**Hand-over after the visit: mobile femtosecond laser for eye surgery**

The customer fits out eye clinics and sells them complete treatment rooms. It wants a mobile machine that cuts the cornea with a 1,043 nm femtosecond laser, then gives the surgeon a microscope over the same eye. It expects 250 a year.

**At the patient**
- The bed is another maker's and stays still. It puts the eye 850 to 950 mm above the floor.
- The bed's head end needs 330 mm free between the eye and the machine's front.
- The machine must follow the eye by at least 130 mm lengthwise and crosswise, at 25 mm/s or more.
- The cut covers a field of at least 9 mm, at a numerical aperture of at least 0.2.
- A sterile single-use glass touches the eye with no more than 2 N, and gives way by at least 35 mm if the patient moves.
- Changing from laser to microscope takes no more than 10 seconds.
- Nothing that comes down over the patient may press with more than 80 N at its patient end. Without power it must not fall, and staff must be able to lift it by hand with the same force.

**In the clinic**
- It rolls through doors 1,200 wide and 2,100 high, weighs no more than 600 kg, and stands firmly in use.
- Supply is a 230 V, 10 A socket.
- Surfaces are wiped with disinfectant between patients.
- IEC 60601-1 and IEC 60825-1 apply.

**To be fitted**
- A surgical microscope of about 5.5 kg with its lamp.
- An assistant's 22-inch planning monitor with VESA 100 holes.

**Our side**
We have machining, sheet-metal, welding, printing and assembly shops. Outside suppliers cover castings, mouldings, formed plastics, optics, springs, electronics and finishes.

---

**What the eye, the bed and the door decide**

1. **Load cases.** I estimate the lifted mass at 309 kg: lower shell and planning station 95, saddle 20, head 150, arms with their loads 44. That is 309 × 9.81 = 3,030 N on the lift. The other cases are an arm pressing on a patient, an arm whose balance spring has failed, and the eye pushing back at the glass.

**Two tools, one eye**

2. **Two arms that fold upright.** Both tools could hang side by side on one fixed boom. The laser housing is 195 wide and the microscope reaches 100 from its axis, so changing tools would take about 200 mm more cross travel, with both always over the patient. Instead, each tool gets its own arm, 558 mm from pivot to wrist or aperture.
   - The laser arm turns 90° about a horizontal axis.
   - The microscope arm's axis dips 25° and is turned 8°. Parked, its microscope stands 376 mm to the right of the laser; after 107° it comes down on the same point.
   - The eye lies 442 mm ahead of the front panel, and 367 with the traverse fully back.
   - Parked height is 1,991 mm, so a much longer arm would not pass the door.

3. **The source stays in the head.** It weighs 21 kg. Centred 300 mm out on an arm it would need 21 × 9.81 × 0.3 = 62 N m, more than the arm's drive gives. The beam therefore enters along the pivot axis through a hollow spindle of 44 bore. Eight relay lenses on that axis image the first scan mirror on the second, which turns with the inner arm. Eight more lenses lead to the eye, five of them in the objective.

**Two newtons on the eye**

4. **A floating inner arm.** A driven arm that slips at 26 N m still presses with 26 / 0.558 = 47 N, so it cannot carry the glass directly. The optics ride on a second, undriven arm inside the housing, on two 61810 bearings. A steel counterweight and a sliding collar trim it to 1.5 N at the glass. It floats 4.5°, which is 547 × sin 4.5° = 43 mm, with 0.6° more before a rubber buffer. A force sensor carries it, and a small actuator pushes it back for parking, so that the objective lies inside the housing. A light barrier stops the lift's downward travel when 15 mm are left to the buffer.

**Weak enough for the patient, strong enough not to fall**

5. **Arm drives.** Both pivots share spindle, hub, two 61816 bearings and a 4 to 1 toothed belt.
   - The motor gives 13.7 N m after its gear, so 13.7 × 4 × 0.98 = 54 N m at the arm. Lifting the laser arm with no spring takes an estimated 48.5 N m.
   - Gas springs carry the arms in normal use.
   - A slip clutch passes 14 N m lifting and 6.5 lowering: 56 and 26 N m at the arm. So the brake holds an arm whose spring has failed, yet a hand can lift a balanced arm with about 50 N.
   - The laser arm also has a parking lock and a switch that watches its gas spring. Past the controller, that switch blocks the lowering of the arm and of the lift.
   - Both arms come down on the same point, and a fault in the controller could lower them together. So a tilt switch in the microscope arm and a contact on the lock let each come down only while the other is parked.

6. **Upright loads.** A rod and crank on each arm keep screen and microscope upright without another motor. The microscope hangs about 190 mm beside its arm: 5.5 × 9.81 × 0.19 = 10 N m of twist. A 3 mm channel welded on the 10 mm frame makes a closed box against it.

**Bringing the head to the eye**

7. **Three stages of one design.** Each has size 25 rails 340 apart, four carriages and a 5 mm lead ball screw, for 150 mm of travel. A telescopic column would have to take the front-heavy head in one narrow tube. Here, a load centred 300 mm ahead of the rails gives 3,030 × 0.3 / 0.22 = 4.1 kN, shared by two carriages.
   - Lift: 4.6 N m at the screw gives 2π × 4.6 × 0.9 / 0.005 = 5.2 kN, against 3.03 needed. The brake holds 1.3 × 8 = 10.4 N m; the load turns the screw back with 2.4. A safety nut runs under the ball nut.
   - Traverse and cross: 470 N each. On a floor 2° out of level, 214 kg needs 73 N.

8. **The lower shell rides on the lift.** The seam under the head then stays 6 mm at every height, and the shell slides over a recessed plinth.

**Stopping, supply and cables**

9. An isolating transformer feeds 24 and 48 V supplies, so everything that moves is on 48 V or less. A stop cuts drives and laser and vents the suction. The shutter needs both channels of the foot switch and both permits of the scan controller. Two flat cables cross each stage in a rolling loop, without a chain. Leads run inside the arms.

**Making 250 a year**
- Large covers: 3 mm ABS, thermoformed with 3° draft. Flat ones are cut or bent hot. This volume does not carry injection tools of that size.
- Drum shells: 2 mm aluminium 5052, cut and rolled.
- Stage plates, bulkhead, brackets and arm frames: aluminium 6061, cut from plate, with only seats, pilots, counterbores and bolted edges milled. The three plates on carriages are faced from 25 to 20 on both sides.
- Spindles: stainless steel, turned. Hubs and lens cells: aluminium, turned.
- Base plate and towers: steel, cut and welded.
- Joystick pod: PA12, printed, since bosses, camera seat and curved hand rest are one piece.

**Bought**
Laser source, beam units, scanners, lenses, microscope, displays, rails, screws, motors, clutches, gas springs, bearings, castors, levelling feet, supplies and controls.

**Order of assembly and service**
1. Weld the base; fit castors, feet, column and heavy electrical units.
2. Fit the lift, then rack, plinth, deck and traverse stage.
3. Screw bulkhead, former and gussets to the head plate from below and set it on the cross stage. Then fit bench and beam line.
4. Build the laser pivot. Hook the belt over the clutch pulley before the hub goes on. Then fit relay and inner arm.
5. Fit the microscope arm's bracket and drive, then the drum's top shell, the shoulder cover and the pivot. The drum's front and right shells follow, then microscope arm and microscope.
6. Close the laser arm, then the cabinet with the drum's left end. Covers over mains or drives need a tool.
7. Fit the planning station.

**Check against the brief**

Not yet in the model below: the microscope arm's spring watch, a second gas spring on each arm, a stiffer watch spring on the laser arm, new clutch settings and a lighter inner arm. They hold up the release.
- *Eye height 850 to 950:* met; 819 to 969 with the glass 10 mm into its float.
- *330 mm free:* met; 367 at worst.
- *130 mm at 25 mm/s:* met; 150 at 30.
- *Field 9 mm, aperture 0.2:* estimated at 10 and 0.23; to be tested.
- *2 N:* trimmed to 1.5 N; bearing and cable friction to be tested. When the eye moves, the inertia of the counterweighted arm comes on top, an estimated 2 kg at the glass. The 0.5 N left allows only 0.5 / 2 = 0.25 m/s², so a sudden move is a miss. It calls for a lighter inner arm and a lower trim, to be worked out before release.
- *Sterile single-use glass:* a magnet holds it, so it changes without a tool; its sterility isn't shown, and the supplier has to prove it.
- *35 mm of give:* met; the lift holds the glass 10 mm into the float, so 43 + 6 - 10 = 39 mm are left to the buffer. At mid-float it would be about 27, too few for a sudden move. The lift may stray by 4 mm, and an eye that sinks has only 10.
- *Tool change in 10 s:* to be tested; actuator 0.8, laser arm up 3.0, microscope down 3.6, together 7.4 s at full speed. Starting, stopping and lifting the glass off the eye come on top.
- *80 N:* 47 N for the laser arm, 54 for the microscope's leaning arm. An estimated 5 N m of spring imbalance would make the latter 64; to be tested. Missed if the microscope arm's gas spring fails while it is down, since the unbalanced weight then comes on top, 5.5 × 9.81 = 54 N from the microscope alone: 54 + 54 = 108 N. On the laser arm it would be about 48.5 / 0.558 = 87 N, so its spring switch blocks the lowering of arm and lift at every angle. Brake and clutch then carry the weight, and the drives can still raise it; by hand that takes 47 + 87 = 134 N, so a power cut on top of a lost spring stays a miss. So does a leak while the arm is down: the spring pushes harder there, and the switch trips only when nearly half the force is lost, at about 47 + 87 / 2 = 90 N. Both misses stay open. The power cut calls for a second gas spring on each arm, and for clutches that slip sooner under a lifting hand: on the laser arm at (80 - 87 / 2) × 0.558 = 20 N m, not 26, which must still take it out of park; on the microscope arm below 26 × (80 - 54 / 2) / 54 = 25.5 N m, since that arm's own weight comes on top. The leak calls for a stiffer watch spring, which trips with the arm down before (80 - 47) / 87 = 38% is lost; whether it then stays quiet in park has to be worked out.
- *No fall without power:* 56 N m held against an estimated 48.5; to be tested. That is thin for a slip clutch, though only a lost spring asks so much of it: one that slips a fifth early, at 45, lets the arm sink with (48.5 - 45) / 0.558 = 6 N. That would be a miss, so the clutch must be set to at least 48.5 / (4 × 0.8) = 15.2 N m lifting, and belt and gear checked for it.
- *Doors:* met; 1,991 high with the lift down, and 1,033 from drum to rear screws when rolled sideways.
- *600 kg:* estimated at 520; to be weighed. The four castors carry 300 each.
- *Firm stand:* four levelling feet; to be tested.
- *230 V, 10 A:* met; 1,100 W is 4.8 A.
- *Monitor and microscope:* met; VESA 100 plate and screwed holder.
- *Disinfectant:* painted covers, to be tested. The drum's rings have only narrow gaps as seals; if liquid can reach the inner arm's open bearings, they need a splash guard.
- *Standards:* to be tested, but only once the lost-spring misses are cured, since IEC 60601-1 asks for safety after a single fault.
- *250 a year:* the processes suit it; not costed.

**Trade-offs I accept, save the first two**
- The microscope arm has no parking lock or spring watch. It needs the watch, wired to block its lowering and the lift's, or a lost spring goes unnoticed; room for it in the arm's box is still to be checked.
- The laser arm's spring switch trips only after a third of the force is lost, and later still with the arm down. That is too late for the 80 N, and holds up the release too.
- The inner arm's bearings are open, to keep friction low.

design.py (build123d, millimetres) builds the pieces and their assembly, and ends with product, the parts list, where each made piece names the folder of its shop programs. Its other words: bodies: what moves as one, the first standing still; joins: how the copies of a body hold; joints: a tree, each at 0 in the pose drawn; stops: copies that meet at the end of a range; loops: pins that close a linkage; couples: gears, screws, belts and cables; followers: pushed along until they touch; cables: drawn only; order: each copy with the way it comes from, and how far; show: about six seconds of the product at work; beside: lies by the product; yearly: how many are made in a year; spec: the ratings, loads, sizes and flows of such a product; drives: what moves each axis; tools: tool points with their payload. Part 1 of 7:

FILE: design.py
"""Mobile femtosecond eye laser: a lift and two stages carry the head, from whose drum a laser arm and a microscope arm swing down to the eye."""

import math
from functools import cache
from typing import NamedTuple

from build123d import *


# ---------------------------------------------------------------- cabinet
HALF_W, DEPTH = 410, 965  # the front panel lies on y = 0
WALL, DRAFT, EDGE_R = 3, 3, 16  # thermoformed covers
SPLIT_X, SEAM = 342, 2  # between side and middle panels
EDGE_BREAK = 0.3  # on the cut edges of sheet and plate that a hand meets, before coating; too small to draw
SEAM_Z, HEAD_GAP = 770, 6  # the moving seam under the head
HEM_Z, TUCK_Z, TUCK = 150, 430, 26  # the lower shell draws in toward its hem
RIDGE_Y, RIDGE_Z, REAR_TOP_Z, SLOPE = 445, 1354, 1324, 45
DRUM_Y, DRUM_Z, DRUM_R, DRUM_T = 105, 995, 170, 2
DRUM_SEAMS = (-298, -98, 228)
CAP_X, CAP_EDGE_R, END_PLATE_R, BEZEL_R, BEZEL_X = 414, 8, 131, 159, 422
SHELL_ANGLES, ARM_RING_ANGLES, RING_END_X = (-163, -41, 74), (28, 316), 339.5  # from the top toward the rear
FRONT_SHELL, TOP_SHELL, CLOSED_RING = (SHELL_ANGLES[0], SHELL_ANGLES[1] - 0.1), (SHELL_ANGLES[1] + 0.1, SHELL_ANGLES[2]), (130.2, 489.8)
CHEEK_R = 467  # the seam round the drum on each side
STRIP_TOP_Z, REAR_SEAM_Z, TRAY_DEPTH, TRAY_EDGE_R, SLOPE_LENGTH = 857, 1225, 12, 5, 290
CORNER_R, TUCK_R, OVERHANG = 30, 400, 40  # a formed cover is drawn so far past its trimmed edges
NOTCH_Y, NOTCH_Z = (231, 417), 205  # the right hem rises over the sockets
VENT_Y, VENT_Z, VENT_PITCH, VENT_FIELDS = 596, 1259, (65, 50), (6, 4)
VENT_SLOT, VENT_SLOT_PITCH, VENT_SLOTS = (48, 6), 11, 4
PORT_X, PORT_Z, PORT_SIZE, PORT_DEPTH = -179, 817, (174, 42), 10
SUCTION_X, CAMERA_X, BUTTON_X = (-236, -141), -167, -110
STOP_YZ, KEY_YZ, PANEL_HOLE = (329, 1040), (334, 945), 22.3  # IEC 60947-5-1 panel holes
FRAME_X, FRAME_T, FRAME_INSET, FLANGE = 340, 3, 23, 44  # sheet frames behind the panels
BOSS_D, BOSS_X = 25, 315  # bosses bonded behind the panels
HEM_FLANGE_Z, HEM_FLANGE_X, HEM_BLOCK, FIN_T = 215, 380, (25, 20), 6  # the carriers' lowest flange, and what is screwed to it
RIB, REAR_RIBS_Z, HEM_RIB_Z, TOP_RIBS_Y = (660, 20, 15, 2, 3), (787, 1010, 1120), 235, (35, 165, 295, 445)  # box tubes bonded behind the flat covers
DUCT_Y, DUCT_Z, FAN_LEAD_X, FILTER, FILTER_Z = (566, 941), (1066, 1270), 355, (560, 170, 10), 906

# ---------------------------------------------------------------- base
PLINTH_X, PLINTH_Y, PLINTH_Z, PLINTH_T, PLINTH_JOINT_Y = 330, (90, 920), (45, 370), 2, 400
BASE_Z, PLATE_T = 100, 20
FLOOR_Z = BASE_Z + PLATE_T
CASTORS = [(x, y) for x in (-210, 210) for y in (185, 825)]
FEET = [(x, y) for x in (-292, 292) for y in (128, 882)]
BASE_FAN_AT = (-220, 700)
TOWER_X, TOWER_DEPTH, COLUMN_Y, COLUMN_HALF, COLUMN_TOP_Z = 120, 220, 560, 220, 652
RACK_Y, RACK_HALF, RACK_TOP_Z, RACK_T = 250, 200, 600, 4
LEAD_HOLE, CORD_GRIP_AT, CORDS, CATCH_HOLE = 50, (-59, 135), ((-7, 0, 6), (7, 0, 5), (0, 11, 5)), 12
INLET_Y, SOCKET_Y, EARTH_PIN_Y, FRONT_SOCKET_X = 585, (440, 498), 650, -238
SOCKET_Z = 150  # just over the base plate
FRONT_SOCKET_Z = 82  # under the base plate, and well under the apron's hem with the lift down

# ---------------------------------------------------------------- stages
STROKE, LIFT_DRAWN = 75, -75  # each way from the middle; the lift stands at its lower end
RAIL_LENGTH, RAIL_PITCH, RAIL_HOLES, RAIL_GAUGE, RAIL_SEAT = 460, 60, 8, 340, 2  # size 25 profile rail
RAIL_W, RAIL_H, CARRIAGE_H, CARRIAGE_L, CARRIAGE_W, CARRIAGE_HOLES, CARRIAGE_SPAN = 23, 22, 40, 84, 48, 35, 220
STAGE_GAP = CARRIAGE_H - RAIL_SEAT
STAGE_H = STAGE_GAP + PLATE_T
SCREW_D, LEAD, SCREW_Z, NUT_AHEAD = 16, 5, 29, 152  # the moving plate's edge lies NUT_AHEAD before the screw housing at mid-travel
NUT_D, NUT_PCD, NUT_BLOCK = 28, 38, (42, 84)  # DIN 69051-5 flanged nut
HOUSING_L, HOUSING_W, HOUSING_BORE, SUPPORT_D, SUPPORT_PCD = 80, 72, 36, 40, 50  # flanged support unit
ACCESS_X, ACCESS_W = (-70, -18), 22  # the slot that reaches the coupling's clamp screws and the lock nut
STOP_BOLT, SERVO_LENGTHS = (20, 14, 12, 16), (175, 135)  # sleeve, its height, thread, its length; lift and stage servo
SERVO_SQUARE, SERVO_PILOT, SERVO_HOLES = 57, 38.1, 47.14  # NEMA 23 flange
DECK_Z, DECK_Y, MID_Y, LIFT_RAIL_Z = 679, (190, 775), 482, 405
HEAD_Z = DECK_Z + 2 * STAGE_H  # top of the head plate
LIFT_HALF, LIFT_BOTTOM_Z, CHEEK_T, SADDLE_HALF, WINDOW_W = 230, 180, 15, (248, 200), 106
TABLE_STOCK = 25  # the three plates that sit on carriages are faced on both sides from this
TRAVERSE_SCREW_X = 293

# ---------------------------------------------------------------- arm pivots
# A pivot's z runs from its bracket toward the arm, y along the parked arm and x to the front. Clock angles count from y toward the rear.
ARM = 558  # from each pivot to the wrist and to the aperture
PIVOT_X, BULKHEAD_REAR_Y, FORMER_R = -36, 660, DRUM_R - DRUM_T
SHOULDER_AT, SHOULDER_DIP, SHOULDER_TURN, BRACKET_T, BRACKET_R = (200, 50, 1228), 25, 8, PLATE_T, 62
LASER_SWING, SCOPE_SWING = 90, 107
INNER_ARM, YIELD, OVERTRAVEL = 547, 4.5, 0.6  # parked, the inner arm leans back by YIELD, and its objective lies inside the housing
PIVOT_BEARING, PIVOT_BEARINGS_Z = (80, 100, 10), (6, 62)  # 61816
SPINDLE_BORE, SPINDLE_PILOT, SPINDLE_PCD, SPINDLE_SHOULDER = 44, 50, 62, 86
HUB_D, HUB_PCD, HUB_END, HUB_FLANGE_D, HUB_FLANGE_Z, PULLEY_SEAT, PULLEY_PCD = 120, 110, 76, 146, (27, 35), 112, 133
ARM_FRAME_Z, ANCHOR_Z, LINK_Z = (74, 84), (88, 98), 106.5
CRANK_R, LOBE_R, BUFFER_D, BUFFER_R, SPRING_CLOCK = 62, 12, 15, 65, 195
ROD_CLOCK = 90 - SCOPE_SWING / 2
ANCHOR_TURN = 90 - LASER_SWING / 2 - ROD_CLOCK  # the laser arm's anchor is set round by this much
BELT_PITCH, BELT_W, BELT_Z, BIG_TEETH, SMALL_TEETH, BELT_CENTRES = 5, 25, 14.2, 96, 24, 215  # endless AT5 belt, 750 long
ROLLER_D, ROLLER_AT, ROLLER_THROW = 50, (44, 150), 5  # the roller bends its span in by 21, so its eccentric takes up 2 mm of belt each way
MOTOR_CLOCK, MOTOR_PCD, MOTOR_PILOT, MOTOR_D, MOTOR_Z = 92, 52, 40, 62, -45
MOTOR_SHAFT, MOTOR_KEY = (12, 28), (4, 7.8)  # DIN 6885 key: its width, and the keyway's reach from the axis
PINION_BEARING, PINION_BEARINGS_Z, PINION_SHOULDER, PINION_FLAT_Z, PINION_END = (20, 32, 7), (-39, -7.5), 23, 4, 43  # 61804; they carry the belt's pull, the gear only torque
LEVER_R, LEVER_CLOCK, LEVER_Z, LOCK_R, SLIDER_AT, SLIDER_PLAY = 150, 234, (35, 41), 110, 430, 3
SCOPE_SPRING_AT, GUSSETS_AT = 340, (45, 115)
CHANNEL_X, CHANNEL_Y, CHANNEL_H, CHANNEL_T = (-28, 60), (70, 495), 47, 3  # welded on the microscope arm's frame, it closes a box round the gas spring
TILT_SWITCH = ((-23, -10), (120, 160), (ARM_FRAME_Z[1], 121))  # in that box; the microscope's lead runs through it, and the gas spring swings away from it
WRIST_BEARING, WRIST_PCD, WRIST_SHAFT_L = (25, 37, 7), 38, 44  # 61805
NOSE_BEARING, NOSE_BEARINGS_Z = (50, 65, 7), (109, 128)  # 61810
INNER_HUB_D, INNER_HUB_PCD, INNER_HUB_PILOT = (74, 90), 80, 70
BEAM_Z, BLOCK, TUBE_D, TUBE_WALL, CELL_D, CELL_PILOT = 166, 60, 65, 2, 100, 46
ROOT_HALF, SCANNER_D, SCANNER_REACH, WEIGHT = 50, 22, 50, (120, 100, 117)
SENSOR_AT, TRIM_AT, BAR = 250, 350, (15, 30, 154)  # the trim collar is slid along the tube until the contact glass weighs 1.5 N
SENSOR_DOME_R, SENSOR_H, ACTUATOR = 20, 12, (36, 58)
FLOAT_CLOCK, FLOAT_SCALE_D, FLOAT_SCALE_Z = 268, 97, (118, 128)  # a ring scale on the inner hub, read from the housing's frame
BARRIER_GAP, BARRIER_REACH = 70, 24  # the tube breaks this fork's beam when it leans back by 3.5 degrees, with 15 of the float left at the glass


# ---------------------------------------------------------------- optics
class Lens(NamedTuple):
    """A radius is positive if its centre lies on toward the eye. edge: the thickness between the two flat lands; gap: the spacer that follows."""
    d: float
    radii: tuple
    edge: float
    gap: float = 0


# The relay in the pivot, two like halves, images the first scan mirror on the second; the lenses in the tube widen the beam and image both mirrors on the objective.
# The lenses are one corrected set, all of N-SF6. Its thick menisci and the flattener bend the field to the contact glass: a beam of 13 and SCAN degrees
# of mirror each way give a field of 10 at a numerical aperture of 0.23, within 0.07 wave. The focus lens follows what is left, under 0.3 each way.
BEAM_BORE, SCAN, LENS_LAND, GLASS_DENSITY = 14, 5, 1.5, 3.37
RELAY = {"Relay lens": Lens(40, (268, -156), 10, 7), "Relay lens B": Lens(40, (37.7, 174), 3, 7), "Relay lens C": Lens(40, (27, 39.2), 3, 2), "Relay flattener": Lens(40, (89.7, 18.9), 12)}
LOWER_PAIR = {"Lower lens": Lens(60, (-536, -129), 5, 9), "Lower lens B": Lens(60, (191, -912), 4)}
OBJECTIVE_SET = {"Objective lens": Lens(44, (-34.7, -64.8), 18, 19), "Objective lens B": Lens(44, (-238, -58.7), 13, 19), "Objective lens C": Lens(44, (49.6, 286), 4, 2),
                 "Objective lens D": Lens(44, (-45.5, -48.7), 16, 19), "Objective flattener": Lens(44, (24.8, 15.3), 4)}
UPPER_LENS, FOCUS_LENS = Lens(54, (-235, -104), 4), Lens(20, (155, -155), 4)
RELAY_Z, LOWER_PAIR_Z, UPPER_LENS_Z, OBJECTIVE_SET_Z = -1, 116, 439, 5  # where each begins, in the pivot, the inner arm and the objective
RELAY_D, LOWER_D, OBJECTIVE_D = RELAY["Relay lens"].d, LOWER_PAIR["Lower lens"].d, OBJECTIVE_SET["Objective lens"].d
OBJECTIVE_L, CUBE = 142, 40
TIP_D, GLASS_H, MAGNET = 34, 14, (21, 30, 3)  # the contact glass is centred on the objective's tip
GROOVE_R, GLASS_FACE_R = (5.8, 6.6), 8  # its suction groove begins at the rim of the hollow face

# ---------------------------------------------------------------- laser housing, screen and pod
HOUSING_Y, HOUSING_TOP_Z, HOUSING_X, HOUSING_RIM_X, HOUSING_R = (-22, 198), (1642, 1685), (-293, -98), (-276, -112), 10
FLARE_Z, FLARE_X, RIM_FLARE_X, FOOT_Z, DIFFUSER_Z = 1380, -338, -299, 1108, 1187
APERTURE_R, APERTURE_RING_R, APERTURE_Y = 44, 55, -32
SCOOP_Y, SCOOP_Z, SCOOP_DEPTH, TAPER = (8, 176), (1474, 1634), 10, 35
POD_X, POD_R, POD_NOSE_R, POD_Y, JOYSTICK_X = -296, 78, 47, (-25, 72), -340
POD_FEET, POD_PLATE_T, POD_PLATE_Z = ((34, 42), (63, 62)), 3, (1395, 1625)  # y, and each way from the middle
SCREEN_Y, SCREEN_Z, SCREEN_X, SCREEN_BULGE_X, NECK_R = (-20, 366), (1668, 1920), (-96, -71), -46, 110
SCREEN_RISE, SCREEN_PANEL = 5, ((35, 1662), (190, 1662), (218, 1884), (18, 1884))

# ---------------------------------------------------------------- microscope arm
POST_NOTCHES = (((112, 184), (-42, -27)), ((112, 199), (-28, -9)), ((112, 204), (-10, 7)))  # in the drum: x, and angles from its top
NECK_RIGHT, PLUG_D = 4, 80
SCOPE_ARM_HALF, SCOPE_HUB_R, SCOPE_COVER_Z, DISH_R, POST_Z, NECK_FRONT = 78, 97, (71, 104, 137), 64, (-30, 70), 74
HOLDER_Z, HOLDER_T, SCREEN_PLATE_T = 1749, 6, 6

# ---------------------------------------------------------------- optical bench
BENCH_Z, BENCH_POST_H, BENCH_BEAM_X, BENCH_BEAM_H = 845, 30, 25, 45
SOURCE_MOUTH_Y, PIPE, PIPE_GAP, PIPE_SOCKET = 590, (18, 45), 40, 3  # pipes close the beam's way from unit to unit
MOUNT_HALF, MOUNT_DEPTH = 45, 61

# ---------------------------------------------------------------- planning station and foot controls
STATION_YZ, STATION_KNEE_X, STATION_BEND, STATION_REACH, STATION_Z, STATION_TURN = (890, 710), -632, 70, 436, 950, 48
STATION_TUBE, STATION_BEND_R, STATION_PIN_X, SHELF = (35, 3), 105, -430, (450, 220, 4)
STATION_SWING, SWIVEL_HALF, STATION_PLATE_T = (-90, 30), 25, 10
# Open, the shelf would reach into the head's way. So a cam on its hinge passes the gate on the swivel only from GATE_TURN on, and then stops the swivel there
GATE_TURN, GATE_R, GATE_Z, CAM_R, CAM_X, LOCKOUT_T = -43, 86, -18, 52, -51, 6
STATION_BLOCK, STATION_SOCKET_D = (38, 84, 73), 56  # the block stands on a tongue of the deck
CONSOLE_AT, PEDAL_AT, PEDAL_TURN = (-292, -156), (62, -128), -112

# ---------------------------------------------------------------- screws
PITCH = {3: 0.5, 4: 0.7, 5: 0.8, 6: 1, 8: 1.25, 12: 1.75, 16: 2}
TAP_DRILL = {3: 2.5, 4: 3.3, 5: 4.2, 6: 5, 8: 6.8, 12: 10.2, 16: 14}
CLEARANCE = {3: 3.4, 4: 4.5, 5: 5.5, 6: 6.6, 8: 9}
COUNTERBORE = {3: 6.5, 4: 8, 5: 10, 6: 11, 8: 15}
CLINCH = {3: (4.2, 6.3, 1.5), 4: (5.4, 7.9, 2), 5: (6.4, 8.7, 2)}  # self-clinching nuts: shank, body, height
CAP, BUTTON, DOWEL = "ISO4762", "ISO7380", "ISO2338"
HEADS = {CAP: {3: (5.5, 3, 2.5), 4: (7, 4, 3), 5: (8.5, 5, 4), 6: (10, 6, 5), 8: (13, 8, 6)},
         BUTTON: {3: (5.7, 1.65, 2), 4: (7.6, 2.2, 2.5), 5: (9.5, 2.75, 3), 6: (10.5, 3.3, 4)}}  # across, high, key

LOW, HIGH, CUT = (Align.CENTER, Align.CENTER, Align.MIN), (Align.CENTER, Align.CENTER, Align.MAX), Mode.SUBTRACT
RIGHT, LEFT, REAR, FRONT, UP, DOWN = (1, 0, 0), (-1, 0, 0), (0, 1, 0), (0, -1, 0), (0, 0, 1), (0, 0, -1)


def sin(degrees):
    return math.sin(math.radians(degrees))


def cos(degrees):
    return math.cos(math.radians(degrees))


def tan(degrees):
    return math.tan(math.radians(degrees))


def place(origin, z=UP, x=None):
    return Plane(origin, x_dir=x, z_dir=z).location


def point(frame, *at):
    return tuple((frame * Pos(*at)).position)


def way(frame, direction=UP):
    return tuple(Vector(point(frame, *direction)) - frame.position)


def clock(radius, angle):
    return -radius * sin(angle), radius * cos(angle)


def circle(pcd, count, start=0):
    return [clock(pcd / 2, start + 360 * k / count) for k in range(count)]


def grid(xs, ys):
    return [(x, y) for x in xs for y in ys]


def both(size, middle=0):
    return middle - size / 2, middle + size / 2


def on_drum(radius, angle):
    """y and z of a point at that angle from the drum's top toward the rear."""
    return DRUM_Y + radius * sin(angle), DRUM_Z + radius * cos(angle)


def outline(*corners):
    """A polygon; a third number rounds that corner."""
    with BuildSketch() as sketch:
        Polygon(*[corner[:2] for corner in corners], align=None)
        for corner in corners:
            if len(corner) > 2:
                fillet(sketch.vertices().sort_by_distance((*corner[:2], 0))[0], corner[2])
    return sketch.sketch


def rectangle(xs, ys, radius=0):
    corners = [(xs[0], ys[0]), (xs[1], ys[0]), (xs[1], ys[1]), (xs[0], ys[1])]
    return outline(*[(*corner, radius) if radius else corner for corner in corners])


def section(*corners):
    """Half the section of a round piece, as radius and z."""
    return Plane.XZ * outline(*corners)


def block(xs, ys, zs, mode=Mode.ADD):
    with Locations((sum(xs) / 2, sum(ys) / 2, sum(zs) / 2)):
        Box(abs(xs[1] - xs[0]), abs(ys[1] - ys[0]), abs(zs[1] - zs[0]), mode=mode)


def pin(at, direction, d, length, mode=Mode.ADD):
    with Locations(place(at, direction)):
        Cylinder(d / 2, length, align=LOW, mode=mode)


def bore(at, direction, d, length):
    pin(at, direction, d, length, CUT)


def slab(sketch, plane, span, mode=Mode.ADD):
    """Extrudes a sketch between two levels of a plane."""
    extrude(plane.offset(span[0]) * sketch, span[1] - span[0], dir=plane.z_dir, mode=mode)


def flange(start, end, normal, t, leg, radius=None, angle=90):
    """Folds a flange toward normal from the edge start-end of a sheet's other face; seen from normal, the sheet lies left of that edge."""
    r, along = radius or t, Vector(end) - Vector(start)
    with BuildSketch() as fold:
        with Locations((0, r + t)):
            Circle(r + t)
            Circle(r, mode=CUT)
        add(outline((0, r + t), (0, -t), (3 * (r + t), -t), (3 * (r + t) * sin(angle), (r + t) * (1 - 3 * cos(angle)))), mode=Mode.INTERSECT)
        with Locations(Location(((r + t) * sin(angle), (r + t) * (1 - cos(angle))), angle)):
            Rectangle(leg, t, align=Align.MIN)
    plane = Plane(start, x_dir=along.cross(Vector(normal)), z_dir=-along)
    extrude(plane * fold.sketch, along.length, dir=along.normalized())


class Screws(NamedTuple):
    """Like screws: each seat is where a head bears, with the shank along its -z; grip is what they clamp."""
    d: int
    length: int
    grip: float
    seats: list
    head: str = CAP

    def at(self, *frames):
        return self._replace(seats=[frame * seat for frame in frames for seat in self.seats])

    def only(self, first, last):
        return self._replace(seats=self.seats[first:last])


def seats(direction, level, spots):
    """Seats that face along a main axis at that level; spots give the other two coordinates, in the order x, y, z."""
    k = [abs(v) for v in direction].index(1)
    return [place((*spot[:k], level, *spot[k:]), direction) for spot in spots]


def clear(screws, sink=0):
    """Clearance holes, and counterbores if the heads are sunk."""
    with Locations(*[seat * Pos(0, 0, 0.5) for seat in screws.seats]):
        Cylinder(CLEARANCE[screws.d] / 2, screws.grip + 1, align=HIGH, mode=CUT)
    if sink:
        with Locations(*screws.seats):
            Cylinder(COUNTERBORE[screws.d] / 2, sink, align=LOW, mode=CUT)


def thread_depth(screws):
    return math.ceil(screws.length - screws.grip + 2 * PITCH[screws.d])


def tap(screws, through=0):
    """Tapped holes, through so much metal or blind with room under the tap."""
    with Locations(*[seat * Pos(0, 0, 0.5 - screws.grip) for seat in screws.seats]):
        Cylinder(screws.d / 2, through + 1 if through else thread_depth(screws) + 0.5, align=HIGH, mode=CUT)
        if not through:
            Cylinder(TAP_DRILL[screws.d] / 2, thread_depth(screws) + math.ceil(2 * PITCH[screws.d]) + 0.5, align=HIGH, mode=CUT)


def dowels(d, length, places, out=None, turn=0):
    """Each place lies in the joint face. The dowel is pressed into the piece under it, and stands out by half its length or by out. turn lays its y toward the joint's other fit."""
    return Screws(d, length, out or length / 2, [spot * Rot(0, 0, turn) for spot in places], DOWEL)


def ream(pins, through=0):
    """Holes that go one diameter past the dowels' ends, or through so much metal."""
    with Locations(*[seat * Pos(0, 0, through or pins.grip + pins.d) for seat in pins.seats]):
        Cylinder(pins.d / 2, 2 * through or pins.length + 2 * pins.d, align=HIGH, mode=CUT)


@cache
def make_dowel(d, length):
    with BuildPart() as dowel:
        Cylinder(d / 2, length, align=LOW)
        chamfer(dowel.edges().filter_by(GeomType.CIRCLE), d / 10)
    return dowel.part


@cache
def make_diamond_pin(d, length, out):
    """0.03 under size, it is turned square to the joint's pilot or round dowel and set in retaining compound. Its two narrow lands clock the joint, and let that distance be 0.12 off."""
    with BuildPart() as diamond:
        add(make_dowel(d - 0.03, length))
        with BuildSketch(Plane.XY.offset(length)):
            Circle(d)
            Polygon((0.58 * d, 0), (0, 0.4 * d), (-0.58 * d, 0), (0, -0.4 * d), mode=CUT)
        extrude(amount=-out, mode=CUT)
    return diamond.part


def clinch_holes(screws, t):
    with Locations(*[seat * Pos(0, 0, 0.5 - screws.grip) for seat in screws.seats]):
        Cylinder(CLINCH[screws.d][0] / 2, t + 1, align=HIGH, mode=CUT)


@cache
def make_screw(head, d, length):
    across, high, key = HEADS[head][d]
    crown = [(across / 2, 0.9 * high), (0.45 * across, high)] if head == CAP else [(across / 2, 0.15 * high), (0.42 * across, 0.6 * high), (0.3 * across, high)]
    with BuildPart() as screw:
        revolve(section((0, -length), (0.4 * d, -length), (d / 2, 0.1 * d - length), (d / 2, 0), (across / 2, 0), *crown, (0, high)), Axis.Z)
        with BuildSketch(Plane.XY.offset(high)):
            RegularPolygon(key / 2, 6, major_radius=False)
        extrude(amount=-0.55 * high, mode=CUT)
    return screw.part


def ring(inner, outer, z0, z1):
    with BuildPart() as part:
        revolve(section((inner / 2, z0), (outer / 2, z0), (outer / 2, z1), (inner / 2, z1)), Axis.Z)
    return part.part


def mirrored(piece, plane=Plane.YZ):
    with BuildPart() as part:
        add(mirror(piece, about=plane, mode=Mode.PRIVATE))
    return part.part


# ================================================================ frames
# A stage travels along its x over its fixed plate, z = 0. A drive's x is its screw, from the housing's front face.
LIFT = place((0, COLUMN_Y, LIFT_RAIL_Z), FRONT, UP)
TRAVERSE = place((0, MID_Y, DECK_Z), UP, REAR)
CROSS = Pos(0, MID_Y, DECK_Z + STAGE_H)
STAGES, DRAWN = (LIFT, TRAVERSE, CROSS), (LIFT_DRAWN, 0, 0)
DRIVES = (LIFT * Pos(-20, 0, SCREW_Z), TRAVERSE * Pos(-52, -TRAVERSE_SCREW_X, SCREW_Z), CROSS * Pos(0, 0, SCREW_Z))
TABLES = [stage * Pos(drawn, 0, 0) for stage, drawn in zip(STAGES, DRAWN)]
NUTS = [drive * Pos(NUT_AHEAD + drawn, 0, 0) for drive, drawn in zip(DRIVES, DRAWN)]
RAIL_SPOTS, CARRIAGE_SPOTS = grid([0], both(RAIL_GAUGE)), grid(both(CARRIAGE_SPAN), both(RAIL_GAUGE))
STOP_AT = CARRIAGE_SPAN / 2 + CARRIAGE_L / 2 + STROKE
BUFFER_SPOTS, SWITCH_SPOTS = grid(both(2 * STOP_AT + STOP_BOLT[0]), both(RAIL_GAUGE - 38)), grid(both(2 * STOP_AT - 20), [42 - RAIL_GAUGE / 2])

PIVOT = place((PIVOT_X, DRUM_Y, DRUM_Z), LEFT, FRONT)
TURNED = Pos(*SHOULDER_AT[:2]) * Rot(0, 0, -SHOULDER_TURN)
SHOULDER = TURNED * Pos(0, 0, SHOULDER_AT[2]) * Rot(0, SHOULDER_DIP, 0) * place((0, 0, 0), LEFT, FRONT)
SPINDLES = (PIVOT * Rot(0, 0, ANCHOR_TURN), SHOULDER)
ARMS = (PIVOT, SHOULDER)
BELTS = (PIVOT * Rot(0, 0, MOTOR_CLOCK), SHOULDER * Rot(0, 0, 180))  # y points to the motor
PINIONS = [belt * Pos(0, BELT_CENTRES, 0) for belt in BELTS]
MOTORS = [pinion * Pos(0, 0, MOTOR_Z) for pinion in PINIONS]


def tip_radius(teeth):
    return round(teeth * BELT_PITCH / (2 * math.pi) - 0.61, 2)


BELT_T = 1.5
BELT_SIDES = (BELTS[0] * Pos(0, 0, 2 * BELT_Z) * Rot(0, 180, 0), BELTS[1])  # x points to the roller
ROLLERS = [belt * Pos(side * ROLLER_AT[0], ROLLER_AT[1], 0) for belt, side in zip(BELTS, (-1, 1))]
RODS = [arm * Pos(*clock(CRANK_R, ROD_CLOCK + turn), LINK_Z) for arm, turn in zip(ARMS, (ANCHOR_TURN, 0))]
CRANKS = [arm * Pos(0, ARM, ANCHOR_Z[0]) * Rot(0, 0, ROD_CLOCK + turn) for arm, turn in zip(ARMS, (ANCHOR_TURN, 0))]
WRISTS = (CRANKS[0] * Rot(0, 180, 0), CRANKS[1] * Pos(0, 0, ANCHOR_Z[1] - ANCHOR_Z[0]))  # z runs from the crank to the load
LEVER = PIVOT * Rot(0, 0, LEVER_CLOCK)
SLIDER = PIVOT * Pos(-SLIDER_AT, 0, 0)
EYE_LIFT = 10.5  # a gas spring's eye over the face that carries its pin
SPRING_PINS = (SLIDER * Pos(0, 0, LEVER_Z[1]), LEVER * Pos(0, LEVER_R, LEVER_Z[1]),
               SHOULDER * Pos(0, SCOPE_SPRING_AT, ANCHOR_Z[1]), SHOULDER * Pos(*clock(CRANK_R, SPRING_CLOCK), ANCHOR_Z[1]))
SPRING_EYES = [Vector(point(seat, 0, 0, EYE_LIFT)) for seat in SPRING_PINS]
STRUTS = [place(SPRING_EYES[k], way(SPRING_PINS[k]), SPRING_EYES[k + 1] - SPRING_EYES[k]) for k in (0, 2)]
STRUT_SPANS = [(SPRING_EYES[k + 1] - SPRING_EYES[k]).length for k in (0, 2)]

# The inner arm's z is its tube, and its y points to the rear.
INNER = Pos(PIVOT_X - BEAM_Z, DRUM_Y, DRUM_Z) * Rot(-YIELD, 0, 0)
APERTURE = place((PIVOT_X - BEAM_Z, APERTURE_Y, DRUM_Z + ARM), FRONT, RIGHT)
SCANNERS = (place((BENCH_BEAM_X, DRUM_Y, DRUM_Z), REAR, UP), INNER * place((0, 0, 0), REAR, UP))

# Lowered, the microscope's optical axis comes down on the point where the contact glass docks.
WRIST_PARKED, WRIST_LOWERED = point(SHOULDER, 0, ARM, 0), point(SHOULDER, *clock(ARM, -SCOPE_SWING), 0)
SCOPE = Pos(PIVOT_X - BEAM_Z + WRIST_PARKED[0] - WRIST_LOWERED[0], DRUM_Y - INNER_ARM + WRIST_PARKED[1] - WRIST_LOWERED[1], HOLDER_Z + HOLDER_T)

SLOPE_START = (219, 219 + RIDGE_Z - RIDGE_Y)
SLOPE_PANEL = place((0, *SLOPE_START), (0, -sin(SLOPE), cos(SLOPE)), RIGHT)
TOP_FALL = math.degrees(math.atan2(RIDGE_Z - REAR_TOP_Z, DEPTH - RIDGE_Y))
TOP_PANEL = place((0, RIDGE_Y, RIDGE_Z), (0, sin(TOP_FALL), cos(TOP_FALL)), RIGHT)
BAND_Z = DRUM_Z - CHEEK_R
LOWER_TOP_Z, UPPER_BOTTOM_Z = both(HEAD_GAP, SEAM_Z)
PANEL_HALF, OUTER_X = SPLIT_X - SEAM / 2, FRAME_X + FRAME_T

STATION_POST = (STATION_KNEE_X - STATION_REACH * cos(STATION_BEND), STATION_YZ[0] - STATION_REACH * sin(STATION_BEND))
STATION = Pos(*STATION_POST, STATION_Z) * Rot(0, 0, STATION_TURN)
DESK = STATION * Pos(0, -SWIVEL_HALF - STATION_PLATE_T, 0)  # on the front of the station plate
SHELF_HINGE = (0, -37, 12)
SHELF_Y = SHELF_HINGE[1] - 10 - SHELF[2]  # underside of the folded shelf


# ================================================================ bought cases that stand on two foot flanges
class Case(NamedTuple):
    size: tuple
    places: list
    screws: Screws


def case(size, places, d=4, length=12, foot=3):
    across = both(size[1] - 30) if d > 4 else [0]
    return Case(size, places, Screws(d, length, foot, seats(UP, foot, grid(both(size[0] + 4 * d), across))))


def beam_case(size, *ys):
    """Its screws stand beside the beam's pipes."""
    return Case(size, [along_y(BENCH_BEAM_X, y, BENCH_Z) for y in ys], Screws(4, 12, 3, seats(UP, 3, list(zip(both(size[0] + 16), both(28))))))


def along_y(x, y, z):
    return Pos(x, y, z) * Rot(0, 0, 90)


RACK_FRONT, RACK_REAR = RACK_Y, RACK_Y + RACK_T
BEAM_LINE = (26, 20, 26, 20, 133, 40)  # the units' lengths, from the source on; the first monitor reads the energy while the shutter is shut
PIPES_Y = [SOURCE_MOUTH_Y - sum(BEAM_LINE[:k]) - PIPE_GAP * (k + 0.5) for k in range(len(BEAM_LINE))]
UNITS_Y = [y - (PIPE_GAP + length) / 2 for y, length in zip(PIPES_Y, BEAM_LINE)]
PUMP_X, SUCTION_LINE = (-235, -165), ("Vacuum pump", "Vent valve", "Liquid trap")  # one line to each port
CASES = {
    "Isolating transformer": case((180, 170, 150), [along_y(0, 730, FLOOR_Z)], 6, 16, 5),
    "Backup battery": case((170, 120, 170), [along_y(215, 715, FLOOR_Z)], 6, 16, 5),
    "Planning computer": case((340, 130, 200), [Pos(0, 390, FLOOR_Z)], 6, 16, 5),
    "Earth bar": case((70, 22, 16), [along_y(250, 520, FLOOR_Z)], length=10),
    "Cord grip": case((46, 46, 18), [Pos(*CORD_GRIP_AT, FLOOR_Z)], length=10),
    "Motor drive": case((130, 40, 90), [place((x, RACK_FRONT, 490), FRONT, UP) for x in range(-140, 141, 70)], 4, 2 * RACK_T, RACK_T),
    "Contactor": case((70, 45, 80), [place((-130, RACK_FRONT, 300), FRONT, UP)], 4, 2 * RACK_T, RACK_T),
    "Base terminals": case((90, 50, 60), [place((-55, RACK_FRONT, 300), FRONT, UP)], 4, 2 * RACK_T, RACK_T),
    "Head terminals": case((90, 50, 60), [Pos(-205, 575, HEAD_Z)]),
    "Power supply": case((218, 105, 63.5), [place((0, RACK_REAR, z), REAR, RIGHT) for z in (390, 530)], 4, 2 * RACK_T, RACK_T),
    "Laser source": case((300, 260, 150), [along_y(135, 745, BENCH_Z)], 6, 16, 5),
    "Attenuator": beam_case((BEAM_LINE[0], 44, 70), UNITS_Y[0]),
    "Energy monitor": beam_case((BEAM_LINE[1], 44, 64), UNITS_Y[1], UNITS_Y[3]),
    "Shutter": beam_case((BEAM_LINE[2], 44, 70), UNITS_Y[2]),
    "Beam expander": beam_case((BEAM_LINE[4], 50, 72), UNITS_Y[4]),
    "Steering mirrors": beam_case((BEAM_LINE[5], 44, DRUM_Z - MOUNT_HALF - 0.5 - BENCH_Z), UNITS_Y[5]),
    "Scan controller": case((150, 130, 90), [Pos(175, 480, BENCH_Z)]),
    "Laser driver": case((260, 160, 200), [along_y(-180, 770, HEAD_Z)], 6, 16, 5),
    "Vacuum pump": case((80, 50, 62), [along_y(x, 370, HEAD_Z) for x in PUMP_X]),
    "Vent valve": case((24, 30, 45), [along_y(x, 280, HEAD_Z) for x in PUMP_X]),
    "Liquid trap": case((36, 40, 42), [along_y(x, 215, HEAD_Z) for x in PUMP_X]),
}


def case_screws(*names):
    sets = [CASES[name].screws.at(*CASES[name].places) for name in names]
    return sets[0]._replace(seats=[seat for screws in sets for seat in screws.seats])


# ================================================================ screws, in the frame of their module
RAIL_SCREWS = Screws(6, 25, 13, seats(UP, 13 - RAIL_SEAT, grid([RAIL_PITCH * (k - (RAIL_HOLES - 1) / 2) for k in range(RAIL_HOLES)], [0])))
CARRIAGE_SCREWS = Screws(6, 20, 13, seats(UP, STAGE_GAP + 13, grid(both(CARRIAGE_HOLES), both(CARRIAGE_HOLES))))
STAGE_RAIL_SCREWS = RAIL_SCREWS.at(*[Pos(*spot) for spot in RAIL_SPOTS])
STAGE_CARRIAGE_SCREWS = CARRIAGE_SCREWS.at(*[Pos(*spot) for spot in CARRIAGE_SPOTS])
BUFFER_STUDS = Screws(*STOP_BOLT[2:], 0, seats(UP, 0, BUFFER_SPOTS))
SWITCH_SCREWS = Screws(4, 25, 16, seats(UP, 16, SWITCH_SPOTS))
HOUSING_SCREWS = Screws(6, 65, 2 * SCREW_Z + RAIL_SEAT - 7, seats(UP, SCREW_Z - 7, grid((-60, -8), both(56))))
SUPPORT_SCREWS = Screws(5, 20, 10, seats(RIGHT, 10, circle(SUPPORT_PCD, 4, 45)))
SERVO_SCREWS = Screws(4, 12, 5, seats(LEFT, -HOUSING_L - 5, grid(both(SERVO_HOLES), both(SERVO_HOLES))))
NUT_SCREWS = Screws(5, 20, 10, seats(LEFT, -NUT_BLOCK[0] - 10, circle(NUT_PCD, 4, 45)))
NUT_BLOCK_SCREWS = Screws(8, 55, NUT_BLOCK[0], seats(LEFT, -NUT_BLOCK[0], grid(both(66), [STAGE_GAP + PLATE_T / 2 - SCREW_Z])))

COLUMN_SCREWS = Screws(8, 25, 11, seats(FRONT, COLUMN_Y + 9, grid(both(2 * TOWER_X), (170, 390, 610))))
LIFT_Y = COLUMN_Y - STAGE_GAP - PLATE_T / 2
CHEEK_SCREWS = Screws(8, 30, CHEEK_T, seats(RIGHT, LIFT_HALF + CHEEK_T, grid([LIFT_Y], (320, 510, 620))))
DECK_SCREWS = Screws(8, 25, 11, seats(UP, DECK_Z - 9, grid(both(2 * LIFT_HALF + CHEEK_T), (LIFT_Y - 240, LIFT_Y - 60, LIFT_Y + 240)) + grid(both(270), [LIFT_Y])))
CARRIER_SCREWS = Screws(6, 16, FRAME_T, seats(RIGHT, OUTER_X, grid((215, 482, 750), [DECK_Z - PLATE_T / 2])))
COVER_Z = LOWER_TOP_Z - 4  # underside of the deck cover
DECK_COVER_SCREWS = Screws(5, 8, 2, seats(UP, COVER_Z + 2, grid(both(2 * BOSS_X), (130, 482, 835))), BUTTON)
PLINTH_LEVEL = BASE_Z + PLATE_T / 2
PLINTH_SCREWS = Screws(5, 12, PLINTH_T, seats(FRONT, PLINTH_Y[0], grid(both(300), [PLINTH_LEVEL])) + seats(REAR, PLINTH_Y[1], grid(both(300), [PLINTH_LEVEL]))
                       + seats(RIGHT, PLINTH_X, grid((360, 440), [PLINTH_LEVEL])) + seats(LEFT, -PLINTH_X, grid((360, 440), [PLINTH_LEVEL])), BUTTON)
RACK_SCREWS = Screws(6, 12, RACK_T, seats(UP, FLOOR_Z + RACK_T, grid((*both(370), *both(290)), [RACK_Y + 42])))
BOARD, BOARD_SIZE, BOARD_T, BOARD_LIFT = place((80, RACK_FRONT, 275), FRONT, RIGHT), (140, 100), 1.6, 10
BOARD_SCREWS = Screws(3, 6, BOARD_T, seats(UP, BOARD_LIFT + BOARD_T, grid(both(BOARD_SIZE[0] - 10), both(BOARD_SIZE[1] - 10)) + grid([0], both(62))))
PLUGS = {2: (-30, -42), 3: (-51, 42), 4: (-28, 42), 5: (0, -42), 6: (35, -42), 7: (4, 42), 8: (42, 42)}  # J2 to J8; each has as many poles as its number
INLET_SCREWS = Screws(3, 8, 3, seats(RIGHT, PLINTH_X + 3, grid(both(40, INLET_Y), [SOCKET_Z])), BUTTON)
EARTH_LUGS = [place((170, RACK_Y, 200), FRONT, DOWN), *[place((PLINTH_X - PLINTH_T, y, 345), LEFT, DOWN) for y in (340, 610)]]  # rack, front and rear plinth
EARTH_SCREWS = Screws(4, 6, 1, [Pos(0, 0, 1)]).at(*EARTH_LUGS)


def and_left(screws):
    """With their mirror images on the left side."""
    flip = lambda v: (-v[0], v[1], v[2])
    return screws._replace(seats=screws.seats + [place(flip(tuple(seat.position)), flip(way(seat))) for seat in screws.seats])


def under(panel, spots):
    """Seats inside the frame's flange, for bosses under a panel."""
    return [panel * place((BOSS_X, y, -FRAME_INSET - FRAME_T), DOWN) for y in spots]


def panel_screws(places):
    return Screws(5, 16, FRAME_T, places)


# Right side only; each holds a boss that is bonded to its panel. The places in PANEL_SCREWS take a screw from inside, those in PANEL_STUDS a ball stud
# in a rubber bush. Every cover over something live or driven has screws too, and needs a tool.
FLANGE_Y = FRAME_INSET + FRAME_T
PANEL_SCREWS = {
    "Upper side": panel_screws(seats(LEFT, FRAME_X, [(640, 850), (880, 850), (880, 1040), (540, 1280)])),
    "Upper cheek": panel_screws(seats(LEFT, FRAME_X, [(330, 850), (480, 960), (400, 1180)])),
    "Lower cheek": panel_screws(seats(LEFT, FRAME_X, [(100, 590)])),
    "Drum cap": panel_screws(seats(LEFT, FRAME_X, [on_drum(145, angle) for angle in (-60, 60, 180)])),
    "Band": panel_screws(seats(REAR, FLANGE_Y, [(BOSS_X, 580)])),
    "Slope": panel_screws(under(SLOPE_PANEL, (70, 240))),
}
PANEL_STUDS = {
    "Lower side": panel_screws(seats(LEFT, FRAME_X, [(300, 470), (890, 470), (620, 620), (815, 725)])),
    "Lower cheek": panel_screws(seats(LEFT, FRAME_X, [(100, 725), (330, 620)])),
    "Apron": panel_screws(seats(REAR, FLANGE_Y, [(BOSS_X, 505)])),
    "Band": panel_screws(seats(REAR, FLANGE_Y, [(BOSS_X, 720)])),
    "Port strip": panel_screws(seats(REAR, FLANGE_Y, [(BOSS_X, PORT_Z)])),
    "Top": panel_screws(under(TOP_PANEL, (90, 420))),
}
END_PLATE_STUDS = panel_screws(seats(RIGHT, -FRAME_X, [on_drum(90, angle) for angle in (-60, 60, 180)]))
HEM_SCREWS = Screws(5, 16, FRAME_T, seats(DOWN, HEM_FLANGE_Z - FRAME_T, grid([HEM_FLANGE_X - 10], (110, DEPTH / 2, DEPTH - 110))))
FIN_Y, FIN_SCREWS_Z = 50, (250, 380)
FIN_SCREWS = Screws(5, 8, FRAME_T, seats(RIGHT, OUTER_X, grid((FIN_Y, DEPTH - FIN_Y), FIN_SCREWS_Z)), BUTTON)
END_RIB_SCREWS = Screws(5, 10, FRAME_T, seats(LEFT, -OUTER_X, [on_drum(150, angle) for angle in (0, 120, 240)]))
REAR_SCREWS_Z = (470, 720, 850, REAR_SEAM_Z - 25, REAR_SEAM_Z + 22)  # two for the lower cover, two for the upper, one for the top's lip
REAR_SCREWS = Screws(5, 10, WALL, seats(REAR, DEPTH, grid([BOSS_X], REAR_SCREWS_Z)), BUTTON)
REAR_STUDS = Screws(5, 8, 0, seats(REAR, DEPTH - FRAME_INSET, grid([BOSS_X], REAR_SCREWS_Z)))
FILTER_SCREWS = Screws(4, 10, WALL, seats(REAR, DEPTH, grid(both(FILTER[0] - 20), [FILTER_Z])), BUTTON)
SIDE_FRAME_SCREWS = Screws(6, 12, FRAME_T, seats(UP, HEAD_Z + FRAME_T, grid([BOSS_X], (290, 580, 850))))
FAN_SPOTS, FAN_HOLES, FAN_BORE = [(y, 1175) for y in (660, 810)], 105, 116
FAN_SCREWS = Screws(4, 30, 25, seats(RIGHT, OUTER_X + 25, [(y + u, z + v) for y, z in FAN_SPOTS for u, v in grid(both(FAN_HOLES), both(FAN_HOLES))]))
BASE_FAN_SCREWS = FAN_SCREWS._replace(seats=seats(UP, FLOOR_Z + FAN_SCREWS.grip, grid(*[both(FAN_HOLES, middle) for middle in BASE_FAN_AT])))

# The harness's two flat cables and the two stage servos' leads cross each stage in a loop between two clamps. A clamp's x points into its loop.
# Lanes, as y and z in a clamp: the flat cables, then the leads. The side clamp holds the flat cables level with its foot, the others on edge.
FLAT, FLAT_PITCH, LEAD_D, CLAMP_L = (30, 5), 6.5, 6, 24
CLAMP_LANES = ((0, 19), (FLAT_PITCH, 19), (13.5, 10), (13.5, 28))
SIDE_CLAMP_LANES = ((0, 14 + FLAT_PITCH), (0, 14), (9, 7), (-9, 7))
LIFT_LOOP_Y = RACK_Y - CLAMP_LANES[0][1]
CLAMPS = [place((-186, RACK_Y, RACK_TOP_Z - 16), FRONT, DOWN), place((-FRAME_X, LIFT_LOOP_Y, 485), RIGHT, DOWN),
          place((-10, 370, DECK_Z), UP, FRONT), place((-100, 400, DECK_Z + STAGE_GAP), DOWN, FRONT),
          place((60, MID_Y + 50, CROSS.position.Z), UP, RIGHT), place((50, MID_Y + 140, HEAD_Z - PLATE_T), DOWN, RIGHT)]
LOOP_SPARE = 10  # of straight cable that is left before a clamp at the end of the stage's travel
CLAMP_SCREWS = Screws(4, 20, 12, seats(UP, 12, grid(both(12), [23])))

BULKHEAD_X, FORMER_X = (PIVOT_X, PIVOT_X + PLATE_T), both(PLATE_T, DRUM_SEAMS[2])
UPRIGHT_SCREWS = Screws(8, 25, 11, seats(DOWN, HEAD_Z - 11, grid([sum(BULKHEAD_X) / 2], (105, 250, 400, 620)) + grid([DRUM_SEAMS[2]], (105, 235))))
GUSSET_FEET = Screws(8, 25, 11, seats(DOWN, HEAD_Z - 11, grid((-85, -28), [0])))
GUSSET_PLACES = [TURNED * Pos(0, y, 0) for y in GUSSETS_AT]
BRACKET_SCREWS = Screws(8, 25, 11, seats(UP, 11 - BRACKET_T, grid([-y for y in GUSSETS_AT], (-175, -245))))
BULKHEAD_DOWELS = dowels(8, 24, seats(UP, HEAD_Z, grid([sum(BULKHEAD_X) / 2], (160, 570))), 14)
GUSSET_DOWELS = dowels(6, 20, seats(UP, HEAD_Z, grid((-70, -43), [0])), turn=90)
BRACKET_DOWELS = dowels(6, 24, seats(UP, -BRACKET_T, grid([-y for y in GUSSETS_AT], [-210])), 14, turn=90)
BENCH_SPOTS = [(60, 170), (25, 840), (235, 620)]
BENCH_SCREWS = Screws(8, 55, 11 + BENCH_POST_H, seats(UP, BENCH_Z - 9, BENCH_SPOTS))
MOUNT_Y = (DRUM_Y - MOUNT_HALF, DRUM_Y + SCANNER_REACH)
MOUNT_SCREWS = Screws(5, 70, MOUNT_DEPTH, seats(RIGHT, BULKHEAD_X[1] + MOUNT_DEPTH, grid(both(72, DRUM_Y), both(72, DRUM_Z))))
SCANNER_SCREWS = Screws(4, 12, 4, seats(UP, SCANNER_REACH + 4, grid(both(34), [0])))


def drum_screws(xs, angles):
    return Screws(4, 10, DRUM_T, [place((x, *on_drum(DRUM_R, angle)), (0, sin(angle), cos(angle))) for x in xs for angle in angles], BUTTON)


SHELL_SCREW_X, FRONT_ANGLES, TOP_ANGLES = (sum(BULKHEAD_X) / 2, DRUM_SEAMS[2] - 5.5), (-149, -159), (52, 68)
FRONT_SHELL_SCREWS, TOP_SHELL_SCREWS = drum_screws(SHELL_SCREW_X, FRONT_ANGLES), drum_screws(SHELL_SCREW_X, TOP_ANGLES)
FIXED_RING_SCREWS = drum_screws([DRUM_SEAMS[2] + 5.5], (-154, 60))
ARM_RING_SCREWS = drum_screws([PIVOT_X - sum(ARM_FRAME_Z) / 2], (140, 208))

SPINDLE_CIRCLE = circle(SPINDLE_PCD, 6, 30)
SPINDLE_SCREWS = Screws(6, 30, PLATE_T, seats(DOWN, -PLATE_T, SPINDLE_CIRCLE))

ANCHOR_SCREWS = (Screws(6, 45, 32.5, seats(UP, ANCHOR_Z[1] + 6, SPINDLE_CIRCLE), BUTTON), Screws(6, 40, 26.5, seats(UP, ANCHOR_Z[1], SPINDLE_CIRCLE), BUTTON))
SPINDLE_DOWEL = dowels(5, 16, seats(DOWN, 0, [clock(SPINDLE_PCD / 2, 0)]))
BEARING_END = PIVOT_BEARINGS_Z[1] + PIVOT_BEARING[2]
ANCHOR_DOWEL = dowels(5, 35, seats(UP, BEARING_END, [clock(SPINDLE_PCD / 2, 0)]), 25)
PULLEY_CIRCLE = circle(PULLEY_PCD, 6)
PULLEY_SCREWS = (Screws(5, 25, 14, seats(UP, LEVER_Z[1], PULLEY_CIRCLE)), Screws(5, 20, 8, seats(UP, HUB_FLANGE_Z[1], PULLEY_CIRCLE)))
HUBS = (LEVER, SHOULDER * Rot(0, 0, LEVER_CLOCK))  # the hubs' hole patterns start at the lever
ARM_FRAME_SCREWS = Screws(5, 20, 8, seats(UP, ARM_FRAME_Z[1], circle(HUB_PCD, 6, 139 - LEVER_CLOCK)), BUTTON)
ARM_DOWEL_CLOCK = 109 - LEVER_CLOCK
ARM_DOWEL = dowels(4, 16, seats(UP, HUB_END, [clock(HUB_PCD / 2, ARM_DOWEL_CLOCK)]), 7, turn=ARM_DOWEL_CLOCK)
MOTOR_SCREWS = Screws(5, 50, 39.5, seats(UP, 39.5, circle(MOTOR_PCD, 4, 45)))
READER_AT = 92
READER_SCREWS = Screws(4, 35, 28, seats(UP, 28, grid(both(24), [READER_AT + 4])))
FLOAT_READER = PIVOT * Rot(0, 0, FLOAT_CLOCK) * Pos(0, 0, ARM_FRAME_Z[1])
LOCK_SCREWS = Screws(4, 12, 4, seats(UP, 4, grid(both(44), [LOCK_R])))
LINK_SCREWS = Screws(6, 20, 13, seats(UP, ANCHOR_Z[1] - ANCHOR_Z[0] + 13, [(0, CRANK_R)]))
SHOULDER_PIN, EYE_PIN = Screws(6, 11, 0, [Location()]), Screws(8, 9, 0, [Location()])  # threads of the shoulder screws 8 and 10
ROLLER_SCREWS = Screws(8, 35, 19, seats(UP, 19, [(0, ROLLER_THROW)]))
SLIDER_PINS = [SLIDER * Pos(x, 0, 0) for x in (-32, 32)]
ABUTMENT = SLIDER * Pos(-62, 0, 0)
ABUTMENT_SCREWS = Screws(5, 50, 42, seats(UP, 42, grid([-10], both(34))))
MONITOR_SCREWS = Screws(3, 12, 7, seats(UP, 7, grid([-54], both(10, 0))))
BUFFER_SLACK = math.degrees(math.asin((LOBE_R + BUFFER_D / 2) / BUFFER_R))
ARM_BUFFERS = [Screws(8, 9, 0, seats(UP, ARM_FRAME_Z[1], [clock(BUFFER_R, ROD_CLOCK + turn + swing + BUFFER_SLACK), clock(BUFFER_R, SPRING_CLOCK + turn - BUFFER_SLACK)]))
               for turn, swing in ((ANCHOR_TURN, LASER_SWING), (0, SCOPE_SWING))]
CRANK_SCREWS = Screws(4, 20, 10, seats(DOWN, -10, circle(17, 3)), BUTTON)
CRANK_PINS, CRANK_PIN = circle(17, 3, 60), (3.5, 16)
WRIST_CIRCLE = circle(WRIST_PCD, 4, 45)
CARRIER_PLATE_SCREWS = Screws(5, 12, SCREEN_PLATE_T, seats(UP, WRIST_SHAFT_L + SCREEN_PLATE_T, WRIST_CIRCLE))
HOLDER_SCREWS = Screws(5, 12, HOLDER_T, seats(UP, WRIST_SHAFT_L + HOLDER_T, WRIST_CIRCLE))
SCREEN_HOUSING_SCREWS = Screws(4, 16, 10, seats(UP, ARM_FRAME_Z[1], [(x, ARM + y) for x, y in circle(58, 4, 45)]), BUTTON)
WRIST_BLOCK_SCREWS = Screws(6, 50, 42, seats(UP, ARM_FRAME_Z[1] + 42, grid([48], both(36, ARM))))
WRIST_COVER_SCREWS = Screws(4, 10, WALL, seats(UP, SCOPE_COVER_Z[2], grid([33], both(28, ARM))), BUTTON)
SPRING_BLOCK_SCREWS = Screws(6, 20, 14, seats(UP, ANCHOR_Z[1], grid([0], both(30, SCOPE_SPRING_AT))), BUTTON)
CLIP_X, CLIP_SPOTS = WALL - SCOPE_ARM_HALF + 0.9, (150, 450)
CLIP_SCREWS = Screws(4, 8, 2, seats(UP, ARM_FRAME_Z[1] + 2, grid([-52], both(16))), BUTTON)
CLIP_COVER_SCREWS = Screws(4, 8, 3.9, seats(LEFT, CLIP_X - 3.9, [(0, 115)]), BUTTON)
POST_SCREWS = Screws(5, 20, 14, seats(UP, 14 - BRACKET_T, circle(104, 3)))
SCOPE_SCREWS = Screws(5, 12, HOLDER_T, seats(DOWN, -HOLDER_T, grid((-36, 36), both(56))))

NOSE_CAP_SCREWS = Screws(3, 10, 3, seats(UP, NOSE_BEARINGS_Z[1] + NOSE_BEARING[2] + 3, circle(45, 3)), BUTTON)
ROOT_SCREWS = Screws(5, 70, BLOCK, seats(LEFT, -BLOCK / 2, circle(INNER_HUB_PCD, 4, 45)))
CELL_SCREWS = Screws(5, 16, 8, seats(UP, ROOT_HALF + 8, grid(both(40), both(76))))
CELL_DOWEL = dowels(4, 16, seats(UP, ROOT_HALF, [(0, -43)]), 7)
LOWER_CELL_TOP, HEAD_BLOCK_Z = 165, INNER_ARM - 45
TUBE_Z, TUBE_ENDS = (137, HEAD_BLOCK_Z - 8), ((64, 30), (62, 61))  # its lower end is turned to a size and length, its upper end bored
# Spring pins across the three bonded joints keep the head block's roll.
ROLL_PIN = (3.5, 5)
ROLL_PINS = [place((-r, 0, z), RIGHT) for r, z in ((TUBE_D / 2 + 3, LOWER_CELL_TOP - 10), (TUBE_D / 2, TUBE_Z[1] - 10), (BLOCK / 2, HEAD_BLOCK_Z + 7))]
OBJECTIVE = place((0, -BLOCK / 2, INNER_ARM), FRONT, RIGHT)
VIDEO = place((0, BLOCK / 2, INNER_ARM), REAR, RIGHT)
VIDEO_SCREWS = Screws(3, 10, 4, seats(UP, 4, grid(both(50), [0])))
OBJECTIVE_SCREWS = Screws(4, 70, BLOCK, seats(DOWN, -BLOCK, grid(both(49), both(49))))
WEIGHT_SCREWS = Screws(8, 110, WEIGHT[1] - 9, seats(DOWN, -ROOT_HALF - WEIGHT[1] + 9, grid([0], both(76))))

FRAME_FACE_X = (PIVOT_X - ARM_FRAME_Z[0], PIVOT_X - ARM_FRAME_Z[1])  # right and left face of the housing frame
FRONT_BAR_Y, REAR_BAR_Y = HOUSING_Y[0] + WALL + BAR[0] / 2, HOUSING_Y[1] - WALL - BAR[0] / 2
DIFFUSER_BAR_Y = FRONT_BAR_Y + FRAME_INSET - WALL
